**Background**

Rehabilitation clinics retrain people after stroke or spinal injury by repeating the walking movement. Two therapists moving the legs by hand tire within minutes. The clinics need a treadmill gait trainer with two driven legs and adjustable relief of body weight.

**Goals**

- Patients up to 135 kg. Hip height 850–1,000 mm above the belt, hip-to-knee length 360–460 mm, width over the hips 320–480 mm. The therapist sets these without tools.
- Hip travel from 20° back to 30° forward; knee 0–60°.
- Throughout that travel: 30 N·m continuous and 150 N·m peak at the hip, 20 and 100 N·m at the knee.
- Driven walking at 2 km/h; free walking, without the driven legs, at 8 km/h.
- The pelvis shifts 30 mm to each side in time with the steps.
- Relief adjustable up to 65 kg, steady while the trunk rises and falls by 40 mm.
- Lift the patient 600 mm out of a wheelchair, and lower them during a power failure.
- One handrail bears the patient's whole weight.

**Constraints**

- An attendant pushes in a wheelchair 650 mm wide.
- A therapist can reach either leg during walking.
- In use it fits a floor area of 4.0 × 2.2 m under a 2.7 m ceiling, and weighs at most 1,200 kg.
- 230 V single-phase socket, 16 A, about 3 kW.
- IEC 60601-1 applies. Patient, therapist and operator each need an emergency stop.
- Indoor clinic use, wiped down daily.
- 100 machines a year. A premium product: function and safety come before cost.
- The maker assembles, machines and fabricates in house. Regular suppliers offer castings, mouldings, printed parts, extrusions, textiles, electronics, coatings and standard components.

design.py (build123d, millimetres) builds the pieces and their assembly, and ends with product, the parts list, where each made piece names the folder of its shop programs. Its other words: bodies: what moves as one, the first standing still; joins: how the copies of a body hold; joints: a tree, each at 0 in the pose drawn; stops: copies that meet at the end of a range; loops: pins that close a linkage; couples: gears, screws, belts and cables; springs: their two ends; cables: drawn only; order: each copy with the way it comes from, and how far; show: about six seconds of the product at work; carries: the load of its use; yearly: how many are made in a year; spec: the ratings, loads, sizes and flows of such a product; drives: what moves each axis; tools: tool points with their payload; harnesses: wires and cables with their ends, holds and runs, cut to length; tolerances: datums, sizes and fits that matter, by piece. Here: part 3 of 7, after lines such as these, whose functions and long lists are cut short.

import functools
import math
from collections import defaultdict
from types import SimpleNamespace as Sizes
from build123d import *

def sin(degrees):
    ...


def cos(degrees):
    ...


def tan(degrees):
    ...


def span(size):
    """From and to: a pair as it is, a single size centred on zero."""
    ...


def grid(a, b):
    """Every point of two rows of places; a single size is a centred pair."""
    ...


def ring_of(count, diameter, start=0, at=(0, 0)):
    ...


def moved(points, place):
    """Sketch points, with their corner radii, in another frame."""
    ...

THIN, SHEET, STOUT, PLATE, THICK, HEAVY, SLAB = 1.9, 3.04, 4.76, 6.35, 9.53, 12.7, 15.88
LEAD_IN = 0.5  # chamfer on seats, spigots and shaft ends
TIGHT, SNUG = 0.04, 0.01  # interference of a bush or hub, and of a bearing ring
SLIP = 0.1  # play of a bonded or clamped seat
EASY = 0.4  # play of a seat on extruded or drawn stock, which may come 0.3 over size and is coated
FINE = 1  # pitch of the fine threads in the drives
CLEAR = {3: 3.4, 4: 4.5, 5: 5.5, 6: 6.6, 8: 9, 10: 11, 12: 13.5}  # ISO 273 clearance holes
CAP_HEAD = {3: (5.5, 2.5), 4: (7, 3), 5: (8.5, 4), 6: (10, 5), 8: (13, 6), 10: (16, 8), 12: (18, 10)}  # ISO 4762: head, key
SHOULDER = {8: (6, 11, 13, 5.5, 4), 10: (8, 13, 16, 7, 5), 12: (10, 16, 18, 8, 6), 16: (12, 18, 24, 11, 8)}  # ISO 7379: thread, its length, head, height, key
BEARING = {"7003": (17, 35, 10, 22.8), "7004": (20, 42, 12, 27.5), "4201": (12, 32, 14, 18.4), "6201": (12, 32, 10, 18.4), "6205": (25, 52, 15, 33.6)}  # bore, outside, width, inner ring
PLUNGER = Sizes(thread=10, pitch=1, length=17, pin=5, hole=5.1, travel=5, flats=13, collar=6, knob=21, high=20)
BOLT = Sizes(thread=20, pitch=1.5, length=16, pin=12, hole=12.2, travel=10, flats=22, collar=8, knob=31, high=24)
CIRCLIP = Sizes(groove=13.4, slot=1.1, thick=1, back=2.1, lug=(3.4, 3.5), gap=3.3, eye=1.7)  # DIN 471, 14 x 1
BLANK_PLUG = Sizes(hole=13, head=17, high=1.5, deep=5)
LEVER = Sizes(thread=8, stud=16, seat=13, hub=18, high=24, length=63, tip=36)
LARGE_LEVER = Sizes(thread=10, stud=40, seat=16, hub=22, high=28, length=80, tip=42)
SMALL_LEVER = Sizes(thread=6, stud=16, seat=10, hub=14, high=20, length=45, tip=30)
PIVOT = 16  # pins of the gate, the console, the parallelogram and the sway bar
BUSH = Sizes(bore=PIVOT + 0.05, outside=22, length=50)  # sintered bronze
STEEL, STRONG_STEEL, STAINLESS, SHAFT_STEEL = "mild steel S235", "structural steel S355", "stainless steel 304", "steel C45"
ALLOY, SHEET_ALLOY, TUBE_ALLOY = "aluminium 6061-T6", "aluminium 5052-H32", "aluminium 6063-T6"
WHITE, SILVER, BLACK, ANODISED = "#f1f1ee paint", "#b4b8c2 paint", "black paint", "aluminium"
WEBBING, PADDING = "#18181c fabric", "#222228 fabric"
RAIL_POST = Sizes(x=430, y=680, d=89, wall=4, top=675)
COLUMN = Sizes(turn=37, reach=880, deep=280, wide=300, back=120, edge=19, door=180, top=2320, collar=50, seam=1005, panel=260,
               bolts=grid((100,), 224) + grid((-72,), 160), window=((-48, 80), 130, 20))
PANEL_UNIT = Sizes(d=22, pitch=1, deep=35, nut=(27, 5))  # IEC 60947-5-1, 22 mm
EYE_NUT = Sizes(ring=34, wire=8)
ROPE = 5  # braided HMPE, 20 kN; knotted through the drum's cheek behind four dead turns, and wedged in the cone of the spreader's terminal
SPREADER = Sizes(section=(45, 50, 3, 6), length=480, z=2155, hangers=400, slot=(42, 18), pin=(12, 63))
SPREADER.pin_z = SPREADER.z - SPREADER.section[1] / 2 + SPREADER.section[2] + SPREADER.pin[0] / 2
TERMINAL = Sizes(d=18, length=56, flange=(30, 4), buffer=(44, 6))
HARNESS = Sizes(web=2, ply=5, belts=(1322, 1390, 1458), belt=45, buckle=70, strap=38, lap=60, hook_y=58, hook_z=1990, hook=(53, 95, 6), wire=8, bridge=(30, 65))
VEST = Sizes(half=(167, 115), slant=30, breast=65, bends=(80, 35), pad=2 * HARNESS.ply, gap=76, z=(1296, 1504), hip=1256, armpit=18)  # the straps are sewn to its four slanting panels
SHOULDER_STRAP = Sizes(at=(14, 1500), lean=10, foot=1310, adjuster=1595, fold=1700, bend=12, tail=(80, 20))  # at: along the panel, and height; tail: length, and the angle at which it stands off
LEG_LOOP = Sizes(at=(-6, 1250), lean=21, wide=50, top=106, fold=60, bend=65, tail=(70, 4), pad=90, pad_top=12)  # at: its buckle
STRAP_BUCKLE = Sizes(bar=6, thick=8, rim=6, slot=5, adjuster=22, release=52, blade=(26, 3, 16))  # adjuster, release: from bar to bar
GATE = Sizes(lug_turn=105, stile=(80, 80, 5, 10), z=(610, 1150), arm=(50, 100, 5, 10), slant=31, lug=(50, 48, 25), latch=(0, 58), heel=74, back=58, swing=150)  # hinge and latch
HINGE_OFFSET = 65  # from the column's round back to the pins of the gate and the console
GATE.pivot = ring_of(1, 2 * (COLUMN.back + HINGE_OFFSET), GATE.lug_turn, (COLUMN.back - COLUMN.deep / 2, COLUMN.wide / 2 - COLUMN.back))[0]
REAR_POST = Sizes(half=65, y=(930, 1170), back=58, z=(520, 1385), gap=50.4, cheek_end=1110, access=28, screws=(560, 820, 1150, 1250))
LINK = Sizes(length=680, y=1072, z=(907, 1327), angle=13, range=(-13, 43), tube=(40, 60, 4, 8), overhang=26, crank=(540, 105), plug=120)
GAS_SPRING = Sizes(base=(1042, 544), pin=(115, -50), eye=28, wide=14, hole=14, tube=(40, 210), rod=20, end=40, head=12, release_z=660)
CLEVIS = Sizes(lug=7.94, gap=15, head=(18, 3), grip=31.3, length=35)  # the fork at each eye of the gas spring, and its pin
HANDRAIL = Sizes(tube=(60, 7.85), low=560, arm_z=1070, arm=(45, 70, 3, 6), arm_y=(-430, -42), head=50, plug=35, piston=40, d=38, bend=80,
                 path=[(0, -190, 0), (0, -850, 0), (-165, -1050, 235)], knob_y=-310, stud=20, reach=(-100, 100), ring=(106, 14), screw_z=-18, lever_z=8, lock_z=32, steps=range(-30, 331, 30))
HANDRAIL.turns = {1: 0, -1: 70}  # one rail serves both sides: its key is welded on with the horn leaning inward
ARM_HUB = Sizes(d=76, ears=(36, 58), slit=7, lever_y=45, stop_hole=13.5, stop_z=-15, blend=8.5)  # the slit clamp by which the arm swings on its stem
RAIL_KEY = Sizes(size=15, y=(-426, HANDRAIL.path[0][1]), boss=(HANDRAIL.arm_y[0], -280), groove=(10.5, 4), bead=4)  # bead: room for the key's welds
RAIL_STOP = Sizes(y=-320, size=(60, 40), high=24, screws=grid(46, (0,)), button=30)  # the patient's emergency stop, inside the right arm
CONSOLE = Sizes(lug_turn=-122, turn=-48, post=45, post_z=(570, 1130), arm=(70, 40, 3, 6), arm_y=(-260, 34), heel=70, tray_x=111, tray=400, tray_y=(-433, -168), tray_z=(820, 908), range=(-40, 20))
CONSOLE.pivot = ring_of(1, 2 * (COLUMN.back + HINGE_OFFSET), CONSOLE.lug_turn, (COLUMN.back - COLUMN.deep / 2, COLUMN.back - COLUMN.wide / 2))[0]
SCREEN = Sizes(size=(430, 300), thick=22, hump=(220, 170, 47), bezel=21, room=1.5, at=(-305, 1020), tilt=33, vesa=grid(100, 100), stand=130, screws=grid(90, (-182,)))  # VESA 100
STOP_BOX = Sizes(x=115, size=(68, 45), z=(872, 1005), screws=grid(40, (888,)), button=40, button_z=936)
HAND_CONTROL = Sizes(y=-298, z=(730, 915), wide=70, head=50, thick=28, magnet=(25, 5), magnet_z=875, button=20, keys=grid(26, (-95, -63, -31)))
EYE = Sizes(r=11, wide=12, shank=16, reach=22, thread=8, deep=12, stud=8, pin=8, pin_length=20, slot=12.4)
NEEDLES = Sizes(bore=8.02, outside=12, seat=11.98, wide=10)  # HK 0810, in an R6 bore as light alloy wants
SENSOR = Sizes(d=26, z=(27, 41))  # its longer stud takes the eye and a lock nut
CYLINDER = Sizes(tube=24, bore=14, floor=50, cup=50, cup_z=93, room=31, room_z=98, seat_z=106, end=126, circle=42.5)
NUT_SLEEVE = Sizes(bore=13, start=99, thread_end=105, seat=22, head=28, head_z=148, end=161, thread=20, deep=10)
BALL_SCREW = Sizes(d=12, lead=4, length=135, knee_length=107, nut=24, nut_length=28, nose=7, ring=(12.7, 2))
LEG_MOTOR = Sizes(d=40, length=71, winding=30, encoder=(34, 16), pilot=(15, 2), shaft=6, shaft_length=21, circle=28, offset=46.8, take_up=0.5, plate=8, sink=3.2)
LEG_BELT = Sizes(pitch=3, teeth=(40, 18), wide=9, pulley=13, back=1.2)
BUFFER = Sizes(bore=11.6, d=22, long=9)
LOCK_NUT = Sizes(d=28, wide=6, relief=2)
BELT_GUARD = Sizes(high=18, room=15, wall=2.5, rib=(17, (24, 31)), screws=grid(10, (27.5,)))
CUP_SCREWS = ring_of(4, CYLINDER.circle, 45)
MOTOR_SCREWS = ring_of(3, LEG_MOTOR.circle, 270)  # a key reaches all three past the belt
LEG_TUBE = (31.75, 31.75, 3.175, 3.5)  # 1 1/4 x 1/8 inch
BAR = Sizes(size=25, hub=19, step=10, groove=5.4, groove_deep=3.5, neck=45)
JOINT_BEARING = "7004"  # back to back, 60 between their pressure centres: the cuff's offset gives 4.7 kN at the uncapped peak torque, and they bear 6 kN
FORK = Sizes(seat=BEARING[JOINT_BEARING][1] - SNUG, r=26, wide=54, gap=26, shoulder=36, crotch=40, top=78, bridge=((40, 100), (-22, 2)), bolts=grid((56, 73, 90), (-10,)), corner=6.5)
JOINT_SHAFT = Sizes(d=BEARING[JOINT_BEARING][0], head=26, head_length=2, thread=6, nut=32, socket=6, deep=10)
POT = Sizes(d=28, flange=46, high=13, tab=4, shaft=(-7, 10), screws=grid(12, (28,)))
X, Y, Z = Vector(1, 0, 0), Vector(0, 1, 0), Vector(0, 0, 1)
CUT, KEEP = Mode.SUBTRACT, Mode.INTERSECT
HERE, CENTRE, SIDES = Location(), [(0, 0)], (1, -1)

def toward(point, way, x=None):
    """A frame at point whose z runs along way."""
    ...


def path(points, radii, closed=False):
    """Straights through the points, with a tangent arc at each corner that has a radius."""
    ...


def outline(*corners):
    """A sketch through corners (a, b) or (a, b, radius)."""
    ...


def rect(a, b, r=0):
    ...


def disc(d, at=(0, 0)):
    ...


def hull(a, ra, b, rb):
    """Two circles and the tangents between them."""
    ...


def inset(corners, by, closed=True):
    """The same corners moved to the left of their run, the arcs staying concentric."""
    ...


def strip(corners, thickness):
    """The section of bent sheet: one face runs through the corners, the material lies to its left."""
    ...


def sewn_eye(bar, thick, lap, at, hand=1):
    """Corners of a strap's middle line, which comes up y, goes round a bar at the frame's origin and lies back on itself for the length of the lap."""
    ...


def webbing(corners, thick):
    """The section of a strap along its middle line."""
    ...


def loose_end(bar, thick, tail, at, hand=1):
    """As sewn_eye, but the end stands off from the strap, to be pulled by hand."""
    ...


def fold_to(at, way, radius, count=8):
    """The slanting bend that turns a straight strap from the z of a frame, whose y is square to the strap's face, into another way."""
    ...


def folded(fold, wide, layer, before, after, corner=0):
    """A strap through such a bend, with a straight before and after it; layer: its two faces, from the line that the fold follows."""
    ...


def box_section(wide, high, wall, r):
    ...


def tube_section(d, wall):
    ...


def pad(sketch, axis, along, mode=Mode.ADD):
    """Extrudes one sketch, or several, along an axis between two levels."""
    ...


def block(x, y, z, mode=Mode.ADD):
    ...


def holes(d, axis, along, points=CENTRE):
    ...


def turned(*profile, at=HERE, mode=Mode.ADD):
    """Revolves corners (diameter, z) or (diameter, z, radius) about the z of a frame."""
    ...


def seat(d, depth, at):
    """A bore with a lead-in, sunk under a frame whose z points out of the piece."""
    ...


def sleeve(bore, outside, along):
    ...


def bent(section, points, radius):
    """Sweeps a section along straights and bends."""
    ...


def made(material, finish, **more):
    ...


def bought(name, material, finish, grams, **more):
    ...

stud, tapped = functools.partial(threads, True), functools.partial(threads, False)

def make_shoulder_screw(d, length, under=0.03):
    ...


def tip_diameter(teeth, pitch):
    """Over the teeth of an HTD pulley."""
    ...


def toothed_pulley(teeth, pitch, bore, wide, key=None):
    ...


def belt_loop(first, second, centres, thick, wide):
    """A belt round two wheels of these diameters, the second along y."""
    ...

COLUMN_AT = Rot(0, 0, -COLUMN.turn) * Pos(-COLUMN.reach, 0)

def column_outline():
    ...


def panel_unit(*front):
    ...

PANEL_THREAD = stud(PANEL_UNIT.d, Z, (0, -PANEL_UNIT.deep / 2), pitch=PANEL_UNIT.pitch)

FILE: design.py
@bought("swageless cone terminal for 5 mm HMPE rope, flanged barrel 18 x 56, 18 kN", "stainless steel", "stainless steel", 115)
def make_rope_terminal():
    """The rope ends inside the spreader, which rests on the flange, so no splice or eye comes near the sheave."""
    t = TERMINAL
    with BuildPart() as barrel:
        turned((0, -t.flange[1]), (t.flange[0], -t.flange[1], 2), (t.flange[0], 0), (t.d, 0), (t.d, t.length - 1), (t.d - 2, t.length), (ROPE, t.length, 1), (ROPE, t.length - t.d), (0, t.length - t.d))
    return barrel.part


@bought("polyurethane buffer ring 44 x 6 for an 18 mm shaft, 70 Shore A", "rubber", "black rubber", 9)
def make_spreader_buffer():
    """Should the hoist overrun, this meets the head cover on both sides of its slot."""
    with BuildPart() as ring:
        sleeve(TERMINAL.d - 4 * SLIP, TERMINAL.buffer[0], (0, TERMINAL.buffer[1]))
    return ring.part


@bought("lifting eye nut M10", "steel", "zinc steel", 60, threads=tapped(10, Z, (0, 12)))
def make_eye_nut():
    ring, wire = EYE_NUT.ring, EYE_NUT.wire
    with BuildPart() as nut:
        with Locations(toward((0, 0, ring / 2 + wire), Y)):
            Torus(ring / 2, wire / 2)
        pad(disc(24), Z, (0, 13))
        holes(10, Z, (0, 14))
    return nut.part


# Hangers and shoulder straps are straight lengths of 38 mm polyester webbing, 15 kN, with both selvedges whole.
# Each eye is box stitched over a lap of 60: 150 stitches of 60 N hold 9 kN, where a leg carries 330 N, or 1.8 kN in a fall.
EYE_RADIUS = (HARNESS.wire + HARNESS.web) / 2
HANGER_NECK = ((SPREADER.pin[0] + HARNESS.web) / 2, SPREADER.z - SPREADER.section[1] / 2 - HARNESS.wire)
HANGER_LEG = Vector(HARNESS.hook_y, HARNESS.hook_z) - Vector(*HANGER_NECK)
HANGER_EYE = Pos(HARNESS.hook_y, HARNESS.hook_z) * Rot(0, 0, 180 + HANGER_LEG.get_angle(-Y) - math.degrees(math.asin(EYE_RADIUS / HANGER_LEG.length)))
# The vest's left front panel: x runs along it toward the side, y into the vest
VEST_FLANK = VEST.half[1] - (VEST.half[0] - VEST.breast) * tan(VEST.slant)
PANEL_AT = Pos((VEST.breast + VEST.half[0]) / 2, -(VEST.half[1] + VEST_FLANK) / 2) * Rot(0, 0, VEST.slant)
BAR_RADIUS = (STRAP_BUCKLE.bar + HARNESS.web) / 2
STRAP_AT = PANEL_AT * Pos(SHOULDER_STRAP.at[0], VEST.pad + HARNESS.web / 2, SHOULDER_STRAP.at[1]) * Rot(0, SHOULDER_STRAP.lean, 0)  # z runs up the strap


def up_the_strap(z):
    return STRAP_AT * Pos(0, 0, (z - SHOULDER_STRAP.at[1]) / cos(SHOULDER_STRAP.lean))


def behind(at):
    """The frame on the rear panel that answers to one on the front panel."""
    plane = Plane(at)
    origin, x, z = (Vector(v.X, -v.Y, v.Z) for v in (plane.origin, plane.x_dir, plane.z_dir))
    return toward(origin, z, -x)


ADJUSTER_AT, STRAP_KNEE = up_the_strap(SHOULDER_STRAP.adjuster), up_the_strap(SHOULDER_STRAP.fold)
HOOK_LEAN = math.degrees(math.atan2(SPREADER.hangers / 2 - STRAP_KNEE.position.X, HARNESS.hook_z - HARNESS.hook[1] / 2 - STRAP_KNEE.position.Z))
HOOK_FOOT = Rot(0, HOOK_LEAN / 2, 0) * Pos(0, 0, -HARNESS.hook[1]) * Rot(0, HOOK_LEAN / 2, 0)  # a karabiner's lower bar, seen from its upper one
STRAP_TOP = (Pos(SPREADER.hangers / 2, -HARNESS.hook_y - EYE_RADIUS, HARNESS.hook_z) * HOOK_FOOT).position
STRAP_FOLD = fold_to(STRAP_KNEE, STRAP_TOP - STRAP_KNEE.position, SHOULDER_STRAP.bend)

for _ in range(4):  # aimed anew from where the bend ends
    STRAP_FOLD = fold_to(STRAP_KNEE, STRAP_TOP - STRAP_FOLD.end.position, SHOULDER_STRAP.bend)
LOOP_AT = PANEL_AT * Pos(LEG_LOOP.at[0], -1.5 * HARNESS.web, LEG_LOOP.at[1]) * Rot(0, 180 + LEG_LOOP.lean, 0)  # z runs down the loop
LOOP_FOLD = fold_to(LOOP_AT * Pos(0, 0, LEG_LOOP.fold), Y, LEG_LOOP.bend)


def both_legs(half):
    """A strap that is the same on both sides of its middle."""
    with BuildPart() as strap:
        pad(webbing([(-c[0], *c[1:]) for c in half[::-1]] + half, HARNESS.web), X, HARNESS.strap)
    return strap.part


@made("fabric", WEBBING)
def make_hanger_strap():
    h, r = HARNESS, HANGER_NECK[0]
    return both_legs([(r, SPREADER.pin_z + r, r), (*HANGER_NECK, 12), *sewn_eye(h.wire, h.web, h.lap, HANGER_EYE, -1)])


@made("fabric", WEBBING)
def make_hanger_bridge():
    """Keeps the two legs of a hanger from spreading."""
    inside, (end, bend) = EYE_RADIUS + HARNESS.web, HARNESS.bridge
    return both_legs(moved([(inside, -bend, 4), (inside, -end, 0)], HANGER_EYE))


@bought("steel D karabiner 8 x 100 with flat ends for 38 mm webbing, 22 kN", "steel", "bright steel", 110)
def make_karabiner():
    """Its ends are square to the hanger and to the leaning shoulder strap."""
    wide, _, corner = HARNESS.hook  # wide enough for the webbing to lie flat in it instead of gathered
    line = path([tuple((at * Pos(x, 0)).position) for at, way in ((HOOK_FOOT, 1), (HERE, -1)) for x in span(wide)[::way]], [corner] * 4, closed=True)
    with BuildPart() as hook:
        sweep(toward(line @ 0, line % 0) * disc(HARNESS.wire), line)
    return hook.part


def round_the_trunk(out, gap):
    """From the front opening round the patient's left side and back to it."""
    (x, y), (wide, tight) = VEST.half, VEST.bends
    half = [(gap / 2, -y, 0), (VEST.breast, -y, wide), (x, -VEST_FLANK, tight), (x, VEST_FLANK, tight), (VEST.breast, y, wide)]
    return inset(half + [(-c[0], *c[1:]) for c in half[::-1]], -out, closed=False)


def vest_ply(out):
    """Padded spacer fabric, open at the front; it reaches down over the hips and is scooped under the arms."""
    (low, top), (wide, tight) = VEST.z, VEST.bends
    half = (VEST.half[0] - VEST.breast) / cos(VEST.slant) / 2
    inner, outer, flank = wide * tan(VEST.slant / 2) - half + 2, half - tight * tan(45 - VEST.slant / 2) - 2, VEST_FLANK - tight * tan(45 - VEST.slant / 2) - 2
    hem = Plane.XZ.offset(VEST.pad) * outline((-2 * half, VEST.hip), (outer, VEST.hip), (inner, low), (-2 * half, low))
    with BuildPart() as vest:
        pad(strip(round_the_trunk(out, VEST.gap), HARNESS.ply), Z, (VEST.hip, top))
        front = Solid.extrude(PANEL_AT * hem, Plane(PANEL_AT).y_dir * half)
        for corner in (front, front.mirror(Plane.XZ)):
            add([corner, corner.mirror(Plane.YZ)], mode=CUT)
        block(VEST.gap + VEST.pad, 3 * VEST.half[1], (VEST.hip, low), CUT)
        pad(outline((-flank, top), (0, top - 1.5 * VEST.armpit, 45), (flank, top)), X, 3 * VEST.half[0], CUT)
    return vest.part


@made("fabric", PADDING)
def make_harness_vest():
    return vest_ply(0)


@made("fabric", PADDING)
def make_vest_lining():
    """The second ply, quilted to the first."""
    return vest_ply(-HARNESS.ply)


@made("fabric", WEBBING)
def make_harness_belt():
    with BuildPart() as belt:
        pad(strip(round_the_trunk(HARNESS.web, 4), HARNESS.web), Z, HARNESS.belt)
    return belt.part


@bought("side release buckle for 45 mm webbing, closed", "acetal", "black plastic", 30)
def make_harness_buckle():
    with BuildPart() as buckle:
        pad(rect(HARNESS.buckle, HARNESS.belt + 9, 6), Y, (-11, 0))
        block(HARNESS.buckle, (-8.5, -2.5), HARNESS.belt + 2, CUT)
        holes(24, Y, (-11, 0), grid((0,), HARNESS.belt + 18))
        pad([Pos(x, 0) * rect(4, HARNESS.belt) for x in span(56)], Y, (-11, 0), CUT)
    return buckle.part


def strap_end(corners, wide, at):
    """A length of webbing whose middle line lies in the yz plane of a frame."""
    extrude(at * (Plane.YZ * webbing(corners, HARNESS.web)), wide / 2, both=True)


def anchor_strap(wide, long, bars):
    """Sewn to the vest along -z, with a sewn eye round the near bar of a buckle that lies at the origin."""
    h = HARNESS
    with BuildPart() as strap:
        strap_end([(0, -long), *sewn_eye(STRAP_BUCKLE.bar, h.web, h.lap - 10, Pos(-BAR_RADIUS, -bars / 2), -1)], wide, HERE)
    return strap.part


@made("fabric", WEBBING)
def make_vest_strap():
    """Runs down inside the vest. One box stitch goes through its foot, the vest, the lowest belt and the loop's tab, so that the loop hangs on webbing."""
    s = SHOULDER_STRAP
    return anchor_strap(HARNESS.strap, (s.adjuster - s.foot) / cos(s.lean), STRAP_BUCKLE.adjuster)


@made("fabric", WEBBING)
def make_shoulder_strap():
    """From a sewn eye in the karabiner round the adjuster's sliding bar; its tail is pulled to shorten it."""
    h, s = HARNESS, SHOULDER_STRAP
    before, after = (STRAP_KNEE.position - ADJUSTER_AT.position).length, (STRAP_TOP - STRAP_FOLD.end.position).length
    bar, stub = STRAP_BUCKLE.adjuster / 2, 20
    with BuildPart() as strap:
        folded(STRAP_FOLD, h.strap, tuple(span(h.web)), before - stub, after - stub)
        strap_end([(0, stub), *loose_end(STRAP_BUCKLE.bar, h.web, s.tail, Pos(-BAR_RADIUS, bar) * Rot(0, 0, 180))], h.strap, ADJUSTER_AT)
        strap_end([(0, after - stub), *sewn_eye(h.wire, h.web, h.lap, Pos(EYE_RADIUS, after))], h.strap, STRAP_FOLD.end)
    return strap.part


@made("fabric", WEBBING)
def make_mirrored_shoulder_strap():
    return mirror(make_shoulder_strap(), Plane.XZ)


def buckle_eye(wide, bar, inner):
    """A buckle's frame from z = inner outward, with a round bar across its window at z = bar; the window is open past the bar, for the webbing that runs round the bar."""
    b = STRAP_BUCKLE
    window = b.bar / 2 + b.slot
    pad(rect(wide + 2 + 2 * b.rim, (inner, bar + b.bar / 2 + 2), 3), Y, b.thick)
    block(wide + 2, b.thick, (bar - window, bar + window), CUT)
    pad(disc(b.bar, (0, bar)), X, wide + 2)


@bought("steel strap adjuster with a fixed and a sliding bar for 38 mm webbing, 9 kN", "steel", "blackened steel", 45)
def make_strap_adjuster():
    """Under load its upper bar slides and pinches the webbing; it is drawn as part of the frame"""
    with BuildPart() as adjuster:
        buckle_eye(HARNESS.strap, STRAP_BUCKLE.adjuster / 2, -STRAP_BUCKLE.bar / 2)
        mirror(about=Plane.XY)
    return adjuster.part


LOOP_RELEASE = "quick release harness buckle for 50 mm webbing, socket with two pawls and adjustable tongue with sliding bar, 9 kN"


@bought(LOOP_RELEASE, "aluminium", "black anodised aluminium", 40)
def make_loop_buckle():
    """Both pawls are pressed to free the tongue."""
    b, (wide, thick, long) = STRAP_BUCKLE, STRAP_BUCKLE.blade
    with BuildPart() as socket:
        buckle_eye(LEG_LOOP.wide, b.release / 2, -long / 2)
        pad(rect(LEG_LOOP.wide + 4 * b.rim, (-2, long / 2 + 2), 4), Y, b.thick / 2)
        block(wide + SLIP, thick + SLIP, (-long / 2, long / 2 + 1), CUT)
    return socket.part


@bought(LOOP_RELEASE, "aluminium", "black anodised aluminium", 25)
def make_loop_tongue():
    b, (wide, thick, long) = STRAP_BUCKLE, STRAP_BUCKLE.blade
    with BuildPart() as tongue:
        buckle_eye(LEG_LOOP.wide, b.release / 2, long / 2)
        block(wide, thick, long)  # its notches for the pawls aren't drawn
    return tongue.part


@made("fabric", WEBBING)
def make_loop_tab():
    return anchor_strap(LEG_LOOP.wide, LEG_LOOP.top, STRAP_BUCKLE.release)


@made("fabric", WEBBING)
def make_leg_loop():
    """Sewn to the vest behind. Its free end runs round the bar of a tongue: it is passed under a seated patient's thigh, clicked in at the front, and pulled tight by its tail."""
    p, stub = LEG_LOOP, STRAP_BUCKLE.release / 2 + 5
    with BuildPart() as loop:
        folded(LOOP_FOLD, p.wide, tuple(span(HARNESS.web)), p.fold - stub, -LOOP_FOLD.end.position.Y)
        mirror(about=Plane.XZ)
        strap_end([(0, stub), *loose_end(STRAP_BUCKLE.bar, HARNESS.web, p.tail, Pos(-BAR_RADIUS, STRAP_BUCKLE.release / 2) * Rot(0, 0, 180))], p.wide, LOOP_AT)
        strap_end([(0, stub), (0, -p.top)], p.wide, behind(LOOP_AT))
    return loop.part


@made("fabric", WEBBING)
def make_right_leg_loop():
    return mirror(make_leg_loop(), Plane.YZ)


def groin_ply(level):
    p = LEG_LOOP
    with BuildPart() as cushion:
        folded(LOOP_FOLD, p.pad, (level, level + HARNESS.ply), p.fold + p.pad_top, -LOOP_FOLD.end.position.Y, p.pad / 4)
        mirror(about=Plane.XZ)
    return cushion.part


@made("fabric", PADDING)
def make_groin_pad():
    """Sewn along the inside of the leg loop, and up behind its buckle."""
    return groin_ply(HARNESS.web / 2)


@made("fabric", PADDING)
def make_groin_pad_lining():
    return groin_ply(HARNESS.web / 2 + HARNESS.ply)


# ---------------------------------------------------------------- Gate and parallelogram
GATE_AT = Pos((COLUMN_AT * Pos(GATE.pivot)).position) * Rot(0, 0, GATE.slant)
GATE_HINGE = Pos(GATE.pivot) * Rot(0, 0, GATE.lug_turn - 90)  # in the column's frame; y points away from the column
GATE_ARM_ENDS = (GATE.stile[0] / 2, (-REAR_POST.half - GATE_AT.position.X) / cos(GATE.slant))
LINK_SECTION = (LINK.tube[1], LINK.tube[0], *LINK.tube[2:])
LINK_PINS = grid((LINK.y,), LINK.z)
CHEEK_X = (REAR_POST.gap + THICK) / 2


def mitred(section, along, start=0, end=0):
    """A sawn length along x; each cut leans by its angle about z."""
    (a, b), reach = along, section.bounding_box().size.X
    pad(section, X, (a - reach, b + reach))
    pad(outline((a - reach * tan(start), -reach), (b - reach * tan(end), -reach), (b + reach * tan(end), reach), (a + reach * tan(start), reach)), Z, 10 * reach, KEEP)


def heel_angle(reach):
    """How far aside of the column's middle a heel of this reach meets its round back."""
    centre = COLUMN.back + HINGE_OFFSET
    return math.degrees(math.acos((centre ** 2 + reach ** 2 - COLUMN.back ** 2) / (2 * centre * reach)))


@made(STEEL, WHITE)
def make_hinge_lug():
    wide, high, nose = GATE.lug
    with BuildPart() as lug:
        pad(outline((-wide / 2, -2 * HINGE_OFFSET), (wide / 2, -2 * HINGE_OFFSET), (wide / 2, nose, nose), (-wide / 2, nose, nose)), Z, high)
        holes(2 * COLUMN.back, Z, high, [(0, -HINGE_OFFSET - COLUMN.back)])
        seat(BUSH.outside, high, Pos(0, 0, high / 2))
    return lug.part


@made(STEEL, WHITE)
def make_latch_plate():
    """Straddles the upper lug, and is welded on with the gate shut and the pin home. A push of 500 N at the hips puts 8.5 kN on the pin."""
    (wide, _, nose), end = GATE.lug, GATE.latch[1] + 22
    with BuildPart() as plate:
        pad(outline((-60, -2 * HINGE_OFFSET), (60, -2 * HINGE_OFFSET), (60, -HINGE_OFFSET), (30, end, 22), (-30, end, 22), (-60, -HINGE_OFFSET)), Z, (-SLAB, 0))
        pad(hull((0, 0), nose, (0, -2 * HINGE_OFFSET), wide / 2), Z, (-SLAB, 0), CUT)
        pad(outline(*moved(column_outline(), GATE_HINGE.inverse())), Z, (-SLAB, 0), CUT)
        holes(BOLT.thread, Z, (-SLAB, 0), [GATE.latch])
    return plate.part


@made(STEEL, WHITE)
def make_gate_stile():
    with BuildPart() as stile:
        pad(box_section(*GATE.stile), Z, GATE.z)
    return stile.part


@made(STEEL, WHITE)
def make_stile_cap():
    """Its two heels meet the column when the gate is shut, and when it is open with the orthosis beside the ramp."""
    g = GATE
    first, second = heel_angle(g.heel) - 90, 270 - heel_angle(g.heel) - g.swing
    with BuildPart() as plate:
        pad(disc(2 * g.heel), Z, (0, SLAB))
        pad(outline((0, 0), *[ring_of(1, 4 * g.heel, a)[0] for a in (first, (first + second) / 2, second)]), Z, (0, SLAB), KEEP)
        pad(disc(2 * g.back), Z, (0, SLAB))
        holes(SHOULDER[PIVOT][0], Z, (0, SLAB))
        holes(BOLT.hole, Z, (0, SLAB), [g.latch, *moved([g.latch], Rot(0, 0, -g.swing))])
    return plate.part


@made(STEEL, WHITE)
def make_gate_arm():
    with BuildPart() as arm:
        mitred(box_section(*GATE.arm), GATE_ARM_ENDS, end=GATE.slant)
    return arm.part


def post_outline():
    p = REAR_POST
    return [(p.half, p.y[0]), (p.half, p.y[1], p.back), (-p.half, p.y[1], p.back), (-p.half, p.y[0])]


@made(STEEL, WHITE)
def make_post_shell():
    with BuildPart() as shell:
        pad(strip(post_outline(), PLATE), Z, REAR_POST.z)
        holes(REAR_POST.access, X, (0, REAR_POST.half), LINK_PINS + [GAS_SPRING.base])
    return shell.part


@made(STEEL, WHITE)
def make_post_foot():
    with BuildPart() as plate:
        pad(outline(*post_outline()), Z, (-PLATE, 0))
    return plate.part


@made(STEEL, WHITE)
def make_post_cap():
    with BuildPart() as plate:
        pad(outline(*post_outline()), Z, (0, PLATE))
        pad(rect(REAR_POST.gap, (0, REAR_POST.cheek_end), 6), Z, (0, PLATE), CUT)
    return plate.part


def post_cheek(pin_hole):
    p = REAR_POST
    with BuildPart() as cheek:
        block(THICK, (p.y[0], p.cheek_end), p.z)
        holes(pin_hole, X, THICK, LINK_PINS)
        holes(p.access, X, THICK, [GAS_SPRING.base])
        holes(5, Y, (p.y[0], p.y[0] + 15), grid((0,), p.screws))
    return cheek.part


@made(STEEL, WHITE)
def make_left_post_cheek():
    return post_cheek(PIVOT)


@made(STEEL, WHITE)
def make_right_post_cheek():
    return post_cheek(SHOULDER[PIVOT][0])


@made(STEEL, WHITE)
def make_post_front():
    """The ends of its window stop the lower link."""
    p, reach, half = REAR_POST, LINK.y - REAR_POST.y[0] + PLATE, LINK.tube[1] / 2
    low, high = (reach * tan(a) + s * half / cos(a) for a, s in zip(LINK.range, (-1, 1)))
    with BuildPart() as plate:
        pad(rect(2 * p.half, (p.z[0] - PLATE, p.z[1] + PLATE), 4), Y, (-PLATE, 0))
        block(p.gap + 1, (-PLATE, 0), (LINK.z[0] + low, LINK.z[0] + high), CUT)
        block(p.gap + 1, (-PLATE, 0), (LINK.z[1] + low, p.z[1] + PLATE), CUT)
        holes(CLEAR[5], Y, (-PLATE, 0), grid(2 * CHEEK_X, p.screws))
        holes(PANEL_UNIT.d + LEAD_IN, Y, (-PLATE, 0), [(0, GAS_SPRING.release_z)])
    return plate.part


def lug(high):
    r = GAS_SPRING.eye * 0.6
    with BuildPart() as plate:
        pad(outline((-1.5 * r, -high), (1.5 * r, -high), (r, r, r - 2), (-r, r, r - 2)), Z, CLEVIS.lug)
        holes(GAS_SPRING.hole, Z, CLEVIS.lug)
    return plate.part


@made(STEEL, WHITE)
def make_post_lug():
    return lug(GAS_SPRING.base[1] - REAR_POST.z[0])


@made(STEEL, WHITE)
def make_link_lug():
    return lug(-GAS_SPRING.pin[1] - LINK.tube[1] / 2)


@bought("headed pin 14 h8 x 35 with circlip groove, grip 31.3, hardened and tempered to 900 MPa yield", "alloy steel 42CrMo4", "blackened steel", 48)
def make_clevis_pin():
    """Carries an eye of the gas spring, and is borne in both lugs."""
    c, d = CLEVIS, GAS_SPRING.hole - 3 * SNUG
    near, far = -c.grip, -c.grip - CIRCLIP.slot
    with BuildPart() as pin:
        turned((0, -c.length), (d - 2 * LEAD_IN, -c.length), (d, LEAD_IN - c.length), (d, far), (CIRCLIP.groove, far), (CIRCLIP.groove, near), (d, near), (d, 0),
               (c.head[0], 0), c.head, (0, c.head[1]))
    return pin.part


@bought("shaft circlip DIN 471 14 x 1, groove 13.4 x 1.1", "spring steel", "blackened steel", 0.65, flexible=True)
def make_circlip():
    c, r = CIRCLIP, CIRCLIP.groove / 2
    with BuildPart() as ring:
        pad(disc(c.groove + 1.6 * c.back, (0, 0.2 * c.back)), Z, (0, c.thick))
        pad(rect(c.gap + 2 * c.lug[0], (-r - c.lug[1], 0), 2), Z, (0, c.thick))
        holes(c.groove, Z, (0, c.thick))
        block(c.gap, (-c.groove, 0), (0, c.thick), CUT)
        holes(c.eye, Z, (0, c.thick), grid(c.gap + c.lug[0], (-r - c.eye,)))
    return ring.part


def link_tube(along, pins, end=0, plug=None):
    """A length of link along x, with its pivots along z."""
    with BuildPart() as tube:
        mitred(box_section(*LINK_SECTION), along, end=end)
        holes(BUSH.outside, Z, LINK.tube[0], [(x, 0) for x in pins])
        if plug:
            holes(BLANK_PLUG.hole, Y, (0, LINK.tube[1]), [(plug, 0)])
    return tube.part


CRANK_LEGS = [Vector(*LINK.crank), Vector(*LINK.crank) - Vector(LINK.length, 0)]
CRANK_MITRE = (180 - CRANK_LEGS[0].get_angle(CRANK_LEGS[1])) / 2


@made(STEEL, WHITE)
def make_lower_link():
    return link_tube((-LINK.overhang, LINK.length + LINK.overhang), (0, LINK.length))


@made(STEEL, WHITE)
def make_upper_link():
    return link_tube((-LINK.overhang, CRANK_LEGS[0].length), (0,), CRANK_MITRE)


@made(STEEL, WHITE)
def make_upper_link_nose():
    return link_tube((-LINK.overhang, CRANK_LEGS[1].length), (0,), -CRANK_MITRE, LINK.plug)


def link_frame(z):
    """x runs along the link, y up and z along its pivot."""
    return toward((0, LINK.y, z), -X, Vector(0, -cos(LINK.angle), sin(LINK.angle)))


GAS_SPRING_RUN = (link_frame(LINK.z[0]) * Pos(GAS_SPRING.pin)).position - Vector(0, *GAS_SPRING.base)
GAS_SPRING_AT = toward((0, *GAS_SPRING.base), GAS_SPRING_RUN, X)
STRUT = "locking gas spring with eyes 20/40 and Bowden release, stroke 125, length 418, filled to give 3050 N at 353, locks 10 kN"


def strut_eye():
    g = GAS_SPRING
    pad(hull((0, 0), g.eye / 2, (0, g.end), g.rod / 4), X, g.wide)
    holes(g.hole + SLIP, X, g.wide)


@bought(STRUT, STEEL, BLACK, 680)
def make_gas_spring_tube():
    g = GAS_SPRING
    with BuildPart() as tube:
        strut_eye()
        pad(disc(g.tube[0]), Z, (g.end, g.end + g.tube[1]))
        holes(g.rod + SLIP / 2, Z, (g.end + 10, g.end + g.tube[1]))
    return tube.part


@bought(STRUT, "steel C35", "chrome", 610)
def make_gas_spring_rod():
    g = GAS_SPRING
    with BuildPart() as rod:
        strut_eye()
        pad(disc(g.rod), Z, (g.end - g.head, g.end + g.tube[1] - 10))
    return rod.part


@bought("Bowden release knob 22 mm for a locking gas spring, stays free or locked as it is turned", "zinc", "black plastic", 70, threads=PANEL_THREAD)
def make_lift_release():
    return panel_unit((29, 0), (27, 6), (22, 6), (22, 10), (32, 12), (32, 22, 5), (0, 22))


# ---------------------------------------------------------------- Handrails
POST_BORE = RAIL_POST.d - 2 * RAIL_POST.wall
RAIL_Z = HANDRAIL.arm[1] / 2 - HANDRAIL.arm[2] - HANDRAIL.d / 2  # the rail lies against the arm's roof
KEY_Z = (RAIL_Z - HANDRAIL.d / 2 - RAIL_KEY.size, RAIL_Z - HANDRAIL.d / 2)


@made(ALLOY, WHITE)
def make_post_ring():
    (d, high), bore = HANDRAIL.ring, RAIL_POST.d + 4 * SLIP
    with BuildPart() as ring:
        turned((bore, 0), (d, 0), (d, high / 2), (bore + 6, high), (bore, high))
    return ring.part


@made(ALLOY, WHITE)
def make_post_head():
    h, bore, plug = HANDRAIL, HANDRAIL.tube[0] + 3 * SLIP, POST_BORE - 2 * SLIP
    with BuildPart() as head:
        turned((bore, -h.plug), (plug - 2, -h.plug), (plug, 1 - h.plug), (plug, 0), (RAIL_POST.d, 0), (RAIL_POST.d, h.head - 3), (RAIL_POST.d - 6, h.head), (bore + 2, h.head), (bore, h.head - 1))
        holes(SMALL_LEVER.thread, X, (0, RAIL_POST.d), [(0, h.lever_z)])
        holes(BOLT.thread, X, (0, RAIL_POST.d), [(0, h.lock_z)])
        holes(6, X, RAIL_POST.d, [(0, h.screw_z)])
    return head.part


@made(ALLOY, ANODISED)
def make_post_piston():
    bore, d, high = HANDRAIL.tube[0] + SLIP, POST_BORE - 4 * SLIP, HANDRAIL.piston
    with BuildPart() as piston:
        turned((bore, 0), (d - 2, 0), (d, 1), (d, high), (bore + 2, high), (bore, high - 1))
    return piston.part


@made(STAINLESS, "stainless steel")
def make_handrail_stem():
    with BuildPart() as stem:
        pad(tube_section(*HANDRAIL.tube), Z, (HANDRAIL.low, HANDRAIL.arm_z + HANDRAIL.arm[1]))
        holes(ARM_HUB.stop_hole, X, (0, HANDRAIL.tube[0]), [(0, HANDRAIL.arm_z + HANDRAIL.arm[1] / 2 + ARM_HUB.stop_z)])
        holes(BOLT.hole, Y, (-HANDRAIL.tube[0], 0), [(0, RAIL_POST.top + HANDRAIL.lock_z + z) for z in HANDRAIL.steps])
    return stem.part


@made(STEEL, WHITE)
def make_stem_cap():
    """The ring on the stem that the arm's hub stands on."""
    with BuildPart() as plate:
        sleeve(HANDRAIL.tube[0] + 2 * SLIP, ARM_HUB.d, (-PLATE, 0))
    return plate.part


@bought("ribbed tube plug 60 for a wall of 8", "LDPE", "#f4f4f0 plastic", 12)
def make_stem_plug():
    return round_plug(*HANDRAIL.tube)


@made(STRONG_STEEL, WHITE)
def make_arm_hub():
    """Its lever draws the slit shut with 10 kN, and the hub then holds 280 N m: 240 N sideways on the horn. A screw that stands in a wider hole of the stem ends the swing."""
    h, (wide, high, _, _) = ARM_HUB, HANDRAIL.arm
    with BuildPart() as hub:
        pad([disc(h.d), rect(wide, (HANDRAIL.arm_y[1], 0)), rect(h.ears[0], (0, h.ears[1]), 3)], Z, high)
        fillet([e for e in hub.edges().filter_by(Axis.Z) if abs(e.center().length - h.d / 2) < SLIP and abs(e.center().Y) > h.blend], h.blend)
        seat(HANDRAIL.tube[0] + SLIP, high, toward((0, 0, -high / 2), -Z))
        block(h.slit, (0, h.ears[1]), high, CUT)
        holes(CLEAR[LARGE_LEVER.thread], X, (0, h.d), [(h.lever_y, 0)])
        holes(LARGE_LEVER.thread, X, (-h.d, 0), [(h.lever_y, 0)])
        holes(8, X, (0, h.d), [(0, h.stop_z)])
    return hub.part


def handrail_arm(stop_screws=()):
    with BuildPart() as arm:
        pad(box_section(*HANDRAIL.arm), Y, HANDRAIL.arm_y)
        holes(CLEAR[10], Z, (-HANDRAIL.arm[1], 0), [(0, HANDRAIL.knob_y)])
        for at in stop_screws:
            holes(4, X, (0, HANDRAIL.arm[0]), [at])
    return arm.part


@made(STEEL, WHITE)
def make_handrail_arm():
    return handrail_arm()


@made(STEEL, WHITE)
def make_right_handrail_arm():
    return handrail_arm(moved(RAIL_STOP.screws, Pos(RAIL_STOP.y, 0)))


@made(STEEL, WHITE)
def make_arm_mouth():
    wide, high, _, r = HANDRAIL.arm
    with BuildPart() as plate:
        pad(rect(wide, high, r), Y, SHEET)
        holes(HANDRAIL.d + LEAD_IN, Y, SHEET, [(0, RAIL_Z)])
        pad(rect(RAIL_KEY.size + 1, (KEY_Z[0] - 1, RAIL_Z), 1), Y, SHEET, CUT)
        pad(rect(RAIL_KEY.size + 2 * RAIL_KEY.bead, (KEY_Z[1] - RAIL_KEY.bead, RAIL_Z), 2), Y, SHEET, CUT)
    return plate.part


@made(STEEL, WHITE)
def make_knob_boss():
    """Fills the arm's mouth under the rail, from wall to wall. The rail's key slides in its groove, and the star knob's thread is in its floor."""
    (wide, high, wall, corner), k = HANDRAIL.arm, RAIL_KEY
    floor, top = wall - high / 2, KEY_Z[1] - k.bead
    with BuildPart() as boss:
        block(wide - 2 * wall - EASY, k.boss, (floor + corner - wall, top))
        block(wide - 2 * corner, k.boss, (floor, top))
        block(k.size + EASY, k.boss, (KEY_Z[0] - EASY, top), CUT)
        holes(10, Z, (floor, top), [(0, HANDRAIL.knob_y)])
    return boss.part


@made(STRONG_STEEL, BLACK)
def make_rail_key(groove=True):
    """Welded under the rail along both sides. 135 kg on the horn twist the rail with 218 N m: 7.7 kN on the key, and 15 MPa on its flank at the least overlap.
    The star knob carries none of it: its tip bears on the floor of the groove, whose ends stop the rail, and clamps the rail against the arm's roof."""
    k, (wide, deep) = RAIL_KEY, RAIL_KEY.groove
    front, rear = (HANDRAIL.knob_y + y - math.copysign(wide - 10, y) / 2 for y in HANDRAIL.reach)
    with BuildPart() as key:
        block(k.size, k.y, KEY_Z)
        if groove:
            pad(hull((0, front), wide / 2, (0, rear), wide / 2), Z, (KEY_Z[0], KEY_Z[0] + deep), CUT)
    return key.part


@bought("star knob 50 with stud M10 x 20", "PA6 and steel", "black plastic", 42, threads=stud(10, Z, (0, -HANDRAIL.stud)))
def make_star_knob():
    with BuildPart() as knob:
        turned((0, -HANDRAIL.stud), (8, -HANDRAIL.stud), (10, 1 - HANDRAIL.stud), (10, 0), (22, 0), (22, 12), (50, 16), (50, 28, 4), (0, 28))
        holes(16, Z, (0, 28), ring_of(6, 56))
    return knob.part


@made(STRONG_STEEL, BLACK)
def make_handrail():
    """A solid bar: a patient of 135 kg who leans on one horn bends it with 176 MPa."""
    knee, tip = (Vector(*p) for p in HANDRAIL.path[1:])
    with BuildPart() as rail:
        bent(disc(HANDRAIL.d), HANDRAIL.path, HANDRAIL.bend)
        turned((HANDRAIL.d - 10, 1), (HANDRAIL.d + 2, -5), (HANDRAIL.d + 2, 1), at=toward(tip, tip - knee), mode=CUT)  # a chamfer of 4 on the horn's end
    return rail.part


def round_plug(d, wall):
    bore = d - 2 * (wall - TIGHT)  # its ribs as they lie in the tube
    with BuildPart() as plug:
        turned((0, 0), (bore - 4, 0), (bore - 4, -12), (bore, -12), (bore, 0), (d, 0), (d, 5, 4), (0, 5))
    return plug.part


def mushroom(d):
    with BuildPart() as head:
        turned((0, 0), (0.7 * d, 0), (0.7 * d, 0.45 * d), (d, 0.45 * d), (d, 0.825 * d, 0.225 * d), (0, 0.825 * d))
    return head.part


RAIL_STATION = "emergency stop in a flat surface box, latching mushroom 30, 2 NC, 48 V 3 A, with lead"


@bought(RAIL_STATION, "PA6", "#f4f4f0 plastic", 60)
def make_rail_stop_box():
    s = RAIL_STOP
    with BuildPart() as box:
        pad(rect(*s.size, 8), Z, (0, s.high))
        holes(CLEAR[4], Z, (0, s.high), s.screws)
        holes(CAP_HEAD[4][0] + 1, Z, (s.high / 2, s.high), s.screws)
    return box.part


@bought(RAIL_STATION, "plastic", "#b01822 plastic", 10)
def make_rail_stop_button():
    return mushroom(RAIL_STOP.button)


# ---------------------------------------------------------------- Console
CONSOLE_AT = Pos((COLUMN_AT * Pos(CONSOLE.pivot)).position) * Rot(0, 0, CONSOLE.turn)
SCREEN_AT = Pos(0, *SCREEN.at) * Rot(SCREEN.tilt, 0, 0)


@made(STEEL, WHITE)
def make_console_post():
    low, high = CONSOLE.post_z
    with BuildPart() as post:
        pad(disc(CONSOLE.post), Z, CONSOLE.post_z)
        holes(12, Z, (low, low + 26))
        holes(12, Z, (high - 26, high))
    return post.part


@made(STEEL, WHITE)
def make_brake_tab():
    beside = (GATE.lug[0] / 2, GATE.lug[0] / 2 + THICK)
    with BuildPart() as tab:
        pad(rect((-40, 12), (-60, 12), 8), X, beside)
        holes(LEVER.thread, X, beside)
    return tab.part


@made(STEEL, WHITE)
def make_console_arm():
    with BuildPart() as arm:
        pad(box_section(*CONSOLE.arm), Y, CONSOLE.arm_y)
        holes(CONSOLE.post, Z, CONSOLE.arm[1])
    return arm.part


@made(STEEL, WHITE)
def make_console_heel():
    """Its two horns meet the column at the ends of the console's swing."""
    c = CONSOLE
    ahead, aside = c.lug_turn + 180 - COLUMN.turn - c.turn, heel_angle(c.heel)
    first, second = ahead - aside - c.range[1], ahead + aside - c.range[0]
    with BuildPart() as plate:
        pad(outline(*[(*ring_of(1, 2 * r, a)[0], corner) for r, a, corner in ((c.heel, first, 0), (c.heel, second, 0), (c.post, second + 88, 25), (c.post, first - 88, 25))]), Z, (0, PLATE))
        holes(c.post + 2 * SLIP, Z, (0, PLATE))
    return plate.part


@made(STEEL, WHITE)
def make_console_tray():
    half, (low, top) = CONSOLE.tray / 2, CONSOLE.tray_z
    with BuildPart() as tray:
        pad(strip([(-half, top), (-half, low, 2 * SHEET), (half, low, 2 * SHEET), (half, top)], SHEET), Y, CONSOLE.tray_y)
    return tray.part


@made(STEEL, WHITE)
def make_tray_lid():
    (front, back), (low, top) = CONSOLE.tray_y, CONSOLE.tray_z
    with BuildPart() as lid:
        pad(strip([(back, low + 2 * SHEET), (back, top, 2 * SHEET), (front, top)], SHEET), X, CONSOLE.tray - 2 * SHEET)
        holes(4, Z, (top - SHEET, top), SCREEN.screws)
        holes(CLEAR[4], Y, (back - SHEET, back), moved(STOP_BOX.screws, Pos(STOP_BOX.x, 0)))
    return lid.part


@made(STEEL, WHITE)
def make_keyboard_shelf():
    front, back = CONSOLE.tray_y
    with BuildPart() as shelf:
        pad(rect(CONSOLE.tray - 2 * SHEET, (front, back - 60), 3), Z, (0, SHEET))
    return shelf.part


@made(STEEL, WHITE)
def make_screen_stand():
    low, high = (tuple((SCREEN_AT * Pos(0, v, -SCREEN.hump[2])).position)[1:] for v in (-SCREEN.stand / 2, SCREEN.stand / 2 + 8))
    foot = CONSOLE.tray_z[1] + SHEET
    with BuildPart() as stand:
        pad(strip([(CONSOLE.tray_y[1] - 4, foot), (high[0], foot, SHEET), (*high, 2 * SHEET), low], SHEET), X, SCREEN.stand)
        holes(CLEAR[4], Z, (foot - SHEET, foot), SCREEN.screws)
        for point in SCREEN.vesa:
            wall_hole(CLEAR[4], (SCREEN_AT * Pos(*point, -SCREEN.hump[2])).position, Vector(0, -sin(SCREEN.tilt), cos(SCREEN.tilt)))
    return stand.part


PANEL_PC = "medical touch panel computer 19 inch, 48 V 45 W, VESA 100"


@bought(PANEL_PC, "plastic", "#222224 plastic", 4200, threads=tapped(4, Z, (-SCREEN.hump[2], 10 - SCREEN.hump[2]), SCREEN.vesa))
def make_screen_case():
    s = SCREEN
    with BuildPart() as case:
        pad(rect(*s.size, 8), Z, (-s.thick, 0))
        pad(rect(*s.hump[:2], 15), Z, (-s.hump[2], -s.thick))
        block(*[v - 2 * s.bezel for v in s.size], (-2, 0), CUT)
        holes(4, Z, (-s.hump[2], 10 - s.hump[2]), s.vesa)
    return case.part


@bought(PANEL_PC, "glass", "#7d8b94 plastic", 480)
def make_screen_glass():
    with BuildPart() as glass:
        block(*[v - 2 * (SCREEN.bezel + SCREEN.room) for v in SCREEN.size], (-2, 0))
    return glass.part


STOP_STATION = "emergency stop in a box, latching mushroom 40, 2 NC, 48 V 3 A"


@bought(STOP_STATION, "plastic", "black plastic", 190, threads=tapped(4, Y, (0, 10), STOP_BOX.screws))
def make_stop_box():
    with BuildPart() as box:
        pad(rect(STOP_BOX.size[0], (0, STOP_BOX.size[1]), 5), Z, STOP_BOX.z)
        holes(4, Y, (0, 10), STOP_BOX.screws)
    return box.part


@bought(STOP_STATION, "plastic", "#b01822 plastic", 25)
def make_stop_button():
    return mushroom(STOP_BOX.button)


PENDANT = "hand control with six keys on CANopen, a latching emergency stop with 2 NC on cores of their own, and lead"


@bought(PENDANT, "plastic", "#b01822 plastic", 6)
def make_hand_stop_button():
    """The therapist takes the hand control along to either leg."""
    return mushroom(HAND_CONTROL.button)


@bought(PENDANT, "plastic", "#e4e8f0 plastic", 170)
def make_hand_control():
    h, (low, top) = HAND_CONTROL, HAND_CONTROL.z
    with BuildPart() as control:
        edge = [(h.wide / 3, low, 20), (h.wide / 2, top - 2 * h.head, 300), (h.wide / 2, top, 20)]
        pad(outline(*edge, *[(-c[0], *c[1:]) for c in edge[::-1]]), X, (0, h.thick))
        fillet(control.edges().group_by(Axis.X)[-1], 6)
        pad([disc(16, p) for p in moved(h.keys, Pos(0, top))], X, (h.thick, h.thick + 1))
        holes(h.magnet[0] + SLIP, X, (0, h.magnet[1]), [(0, h.magnet_z)])
    return control.part


@bought("MAGNET 25x5", "neodymium magnet", "nickel", 18)
def make_holding_magnet():
    with BuildPart() as magnet:
        pad(disc(HAND_CONTROL.magnet[0]), Z, (0, HAND_CONTROL.magnet[1]))
    return magnet.part

# ---------------------------------------------------------------- Ball screw drive
@made("aluminium 7075-T6", ANODISED)
def make_drive_eye():
    with BuildPart() as eye:
        pad(outline((-EYE.r, -EYE.r, EYE.r), (EYE.r, -EYE.r, EYE.r), (EYE.r, EYE.r / 2), (EYE.shank / 2, EYE.reach), (-EYE.shank / 2, EYE.reach), (-EYE.r, EYE.r / 2)), X, EYE.wide)
        seat(NEEDLES.seat, EYE.wide, toward((EYE.wide / 2, 0, 0), X))
        holes(EYE.thread, Z, (EYE.reach - EYE.deep, EYE.reach))
    return eye.part


@bought("needle bush 8 x 12 x 10", "bearing steel", "steel", 3)
def make_needle_bearing():
    with BuildPart() as cup:
        sleeve(NEEDLES.bore, NEEDLES.outside, NEEDLES.wide)
    return cup.part


@bought("precision shoulder screw 8 x 20, M6, shoulder case-hardened to 60 HRC and ground to h6", "alloy steel 12.9", "ground steel", 15,
        threads=stud(SHOULDER[EYE.pin][0], Z, (0, -SHOULDER[EYE.pin][1])))
def make_drive_pin():
    return make_shoulder_screw(EYE.pin, EYE.pin_length, SNUG)


@bought("in-line force sensor 5 kN with amplifier, 5 V, studs M8", "stainless steel", "stainless steel", 55,
        threads=stud(EYE.thread, Z, (SENSOR.z[0], EYE.reach - EYE.stud)) + stud(EYE.thread, Z, (SENSOR.z[1], SENSOR.z[1] + EYE.stud)))
def make_force_sensor():
    with BuildPart() as sensor:
        pad(disc(SENSOR.d), Z, SENSOR.z)
        pad(disc(EYE.thread), Z, (EYE.reach - EYE.stud, SENSOR.z[1] + EYE.stud))
    return sensor.part


@made(ALLOY, ANODISED)
def make_guide_cylinder():
    c, start, bore = CYLINDER, SENSOR.z[1], BEARING["7003"][1] - SNUG
    with BuildPart() as cylinder:
        turned((EYE.thread, start), (c.tube - 2 * LEAD_IN, start), (c.tube, start + LEAD_IN), (c.tube, c.cup_z), (c.cup, c.cup_z), (c.cup, c.end),
               (bore + 2 * LEAD_IN, c.end), (bore, c.end - LEAD_IN), (bore, c.seat_z), (c.room, c.seat_z), (c.room, c.room_z), (c.bore, c.room_z), (c.bore, c.floor), (EYE.thread, c.floor))
        holes(CLEAR[4], Z, (c.cup_z, c.end), CUP_SCREWS)
    return cylinder.part


@made("alloy steel 42CrMo4", "steel")
def make_nut_sleeve():
    s, journal = NUT_SLEEVE, BEARING["7003"][0]
    with BuildPart() as hub:
        turned((s.bore, s.start), (journal - 3 * LEAD_IN, s.start), (journal, s.start + 1.5 * LEAD_IN), (journal, CYLINDER.seat_z),
               (journal + SNUG, CYLINDER.seat_z + LEAD_IN), (journal + SNUG, CYLINDER.end), (s.seat - 2 * LEAD_IN, CYLINDER.end), (s.seat, CYLINDER.end + LEAD_IN),
               (s.seat, s.head_z), (s.head, s.head_z), (s.head, s.end), (s.thread, s.end), (s.thread, s.end - s.deep), (s.bore, s.end - s.deep))
    return hub.part


def lock_nut(thread, face, d):
    with BuildPart() as nut:
        sleeve(thread, d, (LEAD_IN, LOCK_NUT.wide))
        sleeve(thread, face, (0, LEAD_IN))
        holes(thread + 2 * SLIP, Z, (0, LOCK_NUT.relief))
        holes(4, Z, (0, LOCK_NUT.wide), ring_of(4, d))
    return nut.part


@bought("slotted bearing lock nut M17x1", "steel", "blackened steel", 13, threads=tapped(BEARING["7003"][0], Z, (LOCK_NUT.relief, LOCK_NUT.wide), pitch=FINE))
def make_lock_nut():
    return lock_nut(BEARING["7003"][0], NUT_SLEEVE.seat, LOCK_NUT.d)


@made(ALLOY, ANODISED)
def make_motor_plate():
    """The motor slides in slots, and its screws are drawn up with the belt taut."""
    m = LEG_MOTOR
    screws = moved(MOTOR_SCREWS, Pos(0, m.offset))
    with BuildPart() as plate:
        pad(hull((0, 0), CYLINDER.cup / 2, (0, m.offset), m.d / 2), Z, (0, m.plate))
        holes(CYLINDER.room, Z, (0, m.plate))
        holes(4, Z, (0, m.plate), CUP_SCREWS)
        holes(3, Z, (0, m.plate), BELT_GUARD.screws)
        for wide, floor, points in ((m.pilot[0] + SLIP, 0, [(0, m.offset)]), (CLEAR[3], 0, screws), (CAP_HEAD[3][0] + 1, m.plate - m.sink, screws)):
            pad([hull((x, y - m.take_up), wide / 2, (x, y + m.take_up), wide / 2) for x, y in points], Z, (floor, m.plate), CUT)
    return plate.part


@made("acetal (POM)", "black plastic")
def make_belt_guard():
    g, m = BELT_GUARD, LEG_MOTOR
    with BuildPart() as guard:
        pad(hull((0, 0), CYLINDER.cup / 2, (0, m.offset), m.d / 2), Z, (0, g.high))
        pad(hull((0, 0), CYLINDER.cup / 2 - g.wall, (0, m.offset), m.d / 2 - g.wall), Z, (0, g.room), CUT)
        pad(rect(*g.rib, 3), Z, (0, g.room))
        holes(NUT_SLEEVE.head + 2, Z, (0, g.high))
        holes(CLEAR[3], Z, (0, g.high), g.screws)
    return guard.part


SERVO = "brushed coreless DC motor 40 x 71, 48 V 150 W, 0.187 N m, 7000 rpm, 7590 unloaded, with encoder 500 lines"


@bought(SERVO, "steel", "black paint", 400, threads=tapped(3, Z, (0, -7), MOTOR_SCREWS))
def make_servo_stator():
    m = LEG_MOTOR
    with BuildPart() as stator:
        turned((0, -m.length - m.encoder[1]), (m.encoder[0], -m.length - m.encoder[1]), (m.encoder[0], -m.length), (m.d, -m.length), (m.d, 0), (m.pilot[0] - SLIP / 2, 0),
               (m.pilot[0] - SLIP / 2, m.pilot[1]), (m.shaft + SLIP / 2, m.pilot[1]), (m.shaft + SLIP / 2, -m.plate), (m.winding + 1, -m.plate), (m.winding + 1, m.plate - m.length),
               (m.shaft + SLIP / 2, m.plate - m.length), (m.shaft + SLIP / 2, -m.length), (0, -m.length))
        holes(3, Z, (-7, 0), MOTOR_SCREWS)
    return stator.part


@bought(SERVO, "steel", "steel", 110)
def make_servo_rotor():
    with BuildPart() as rotor:
        pad(disc(LEG_MOTOR.shaft), Z, (SLIP - LEG_MOTOR.length, LEG_MOTOR.shaft_length))
        pad(disc(LEG_MOTOR.winding), Z, (LEG_MOTOR.plate + SLIP - LEG_MOTOR.length, -LEG_MOTOR.plate - SLIP))
    return rotor.part


@bought("flanged timing pulley HTD 3M, 40 teeth, finished bore 22", "aluminium", ANODISED, 26)
def make_nut_pulley():
    return toothed_pulley(LEG_BELT.teeth[0], LEG_BELT.pitch, NUT_SLEEVE.seat - TIGHT, LEG_BELT.pulley)


@bought("flanged timing pulley HTD 3M, 18 teeth, finished bore 6", "aluminium", ANODISED, 7)
def make_servo_pulley():
    return toothed_pulley(LEG_BELT.teeth[1], LEG_BELT.pitch, LEG_MOTOR.shaft + 3 * SNUG, LEG_BELT.pulley)


@bought("timing belt round-tooth 3 mm, 9 wide, endless, 183 long, 61 teeth", "rubber", "black rubber", 4, flexible=True)
def make_servo_belt():
    return belt_loop(*[tip_diameter(n, LEG_BELT.pitch) for n in LEG_BELT.teeth], LEG_MOTOR.offset, LEG_BELT.back, LEG_BELT.wide)


@bought("polyurethane buffer ring 22 x 9 for a 12 mm shaft, 90 Shore A", "rubber", "black rubber", 3)
def make_buffer_ring():
    """Stops the knee just past straight."""
    with BuildPart() as ring:
        sleeve(BUFFER.bore, BUFFER.d, (-BUFFER.long, 0))
    return ring.part


SCREW_SET, KNEE_SCREW_SET = (f"ball screw and nut 12 x 4, thread {length} long with stop ring, end M8, nut with nose M20x1 and wipers, 5 kN" for length in (BALL_SCREW.length, BALL_SCREW.knee_length))
SCREW_END, NUT_NOSE = stud(EYE.thread, Z, (0, EYE.stud)), stud(NUT_SLEEVE.thread, Z, (0, -BALL_SCREW.nose), pitch=FINE)


def ball_screw(length):
    with BuildPart() as screw:
        pad(disc(BALL_SCREW.d), Z, (-length, 0))
        pad(disc(BALL_SCREW.ring[0]), Z, (-length, BALL_SCREW.ring[1] - length))
        pad(disc(EYE.thread), Z, (0, EYE.stud))
    return screw.part


@bought(SCREW_SET, "bearing steel", "bright steel", 110, threads=SCREW_END)
def make_ball_screw():
    return ball_screw(BALL_SCREW.length)


@bought(SCREW_SET, "bearing steel", "grey steel", 80, threads=NUT_NOSE)
def make_ball_nut():
    b = BALL_SCREW
    with BuildPart() as nut:
        sleeve(b.d + SLIP / 2, b.nut, (0, b.nut_length))
        sleeve(b.d + SLIP / 2, NUT_SLEEVE.thread, (-b.nose, 0))
    return nut.part


@bought(KNEE_SCREW_SET, "bearing steel", "bright steel", 88, threads=SCREW_END)
def make_knee_ball_screw():
    """Its stop ring meets the nut just past the knee's full flexion."""
    return ball_screw(BALL_SCREW.knee_length)


@bought(KNEE_SCREW_SET, "bearing steel", "grey steel", 80, threads=NUT_NOSE)
def make_knee_ball_nut():
    return make_ball_nut()


# ---------------------------------------------------------------- Legs
def tube_socket(along):
    """Takes the tube as it is extruded and anodised; epoxy fills the play, or a screw takes it up."""
    pad(rect(LEG_TUBE[0] + EASY, LEG_TUBE[1] + EASY, LEG_TUBE[3]), Z, along, CUT)


def pin_holes(at, wide):
    """The reamed and the tapped cheek of a drive's pivot."""
    holes(EYE.pin, X, (0, wide / 2), [at])
    holes(SHOULDER[EYE.pin][0], X, (-wide / 2, 0), [at])


def fork_seats(pot_turn):
    """A bearing seat in each cheek, and the potentiometer's threads."""
    holes(FORK.shoulder, X, FORK.wide)
    for side in SIDES:
        seat(FORK.seat, BEARING[JOINT_BEARING][2], toward((side * FORK.wide / 2, 0, 0), X * side))
        holes(3, X, (side * FORK.gap / 2, side * FORK.wide / 2), moved(POT.screws, Rot(0, 0, pot_turn)))


def hub_bore(screw_side):
    for side in SIDES:
        seat(JOINT_SHAFT.d, BAR.size, toward((side * BAR.size / 2, 0, 0), X * side))
    holes(6, Y, (0, screw_side * 2 * BAR.hub))


def index_row(low, high):
    """Plunger holes at even steps, and the grooves in which the stop screw runs."""
    holes(PLUNGER.hole, Y, BAR.size, [(0, z) for z in range(low, high + 1, BAR.step)])
    play = (BAR.groove - 5) / 2
    for side in SIDES:
        pad(hull((0, low + play), BAR.groove / 2, (0, high - play), BAR.groove / 2), X, (side * (BAR.size / 2 - BAR.groove_deep), side * BAR.size / 2), CUT)
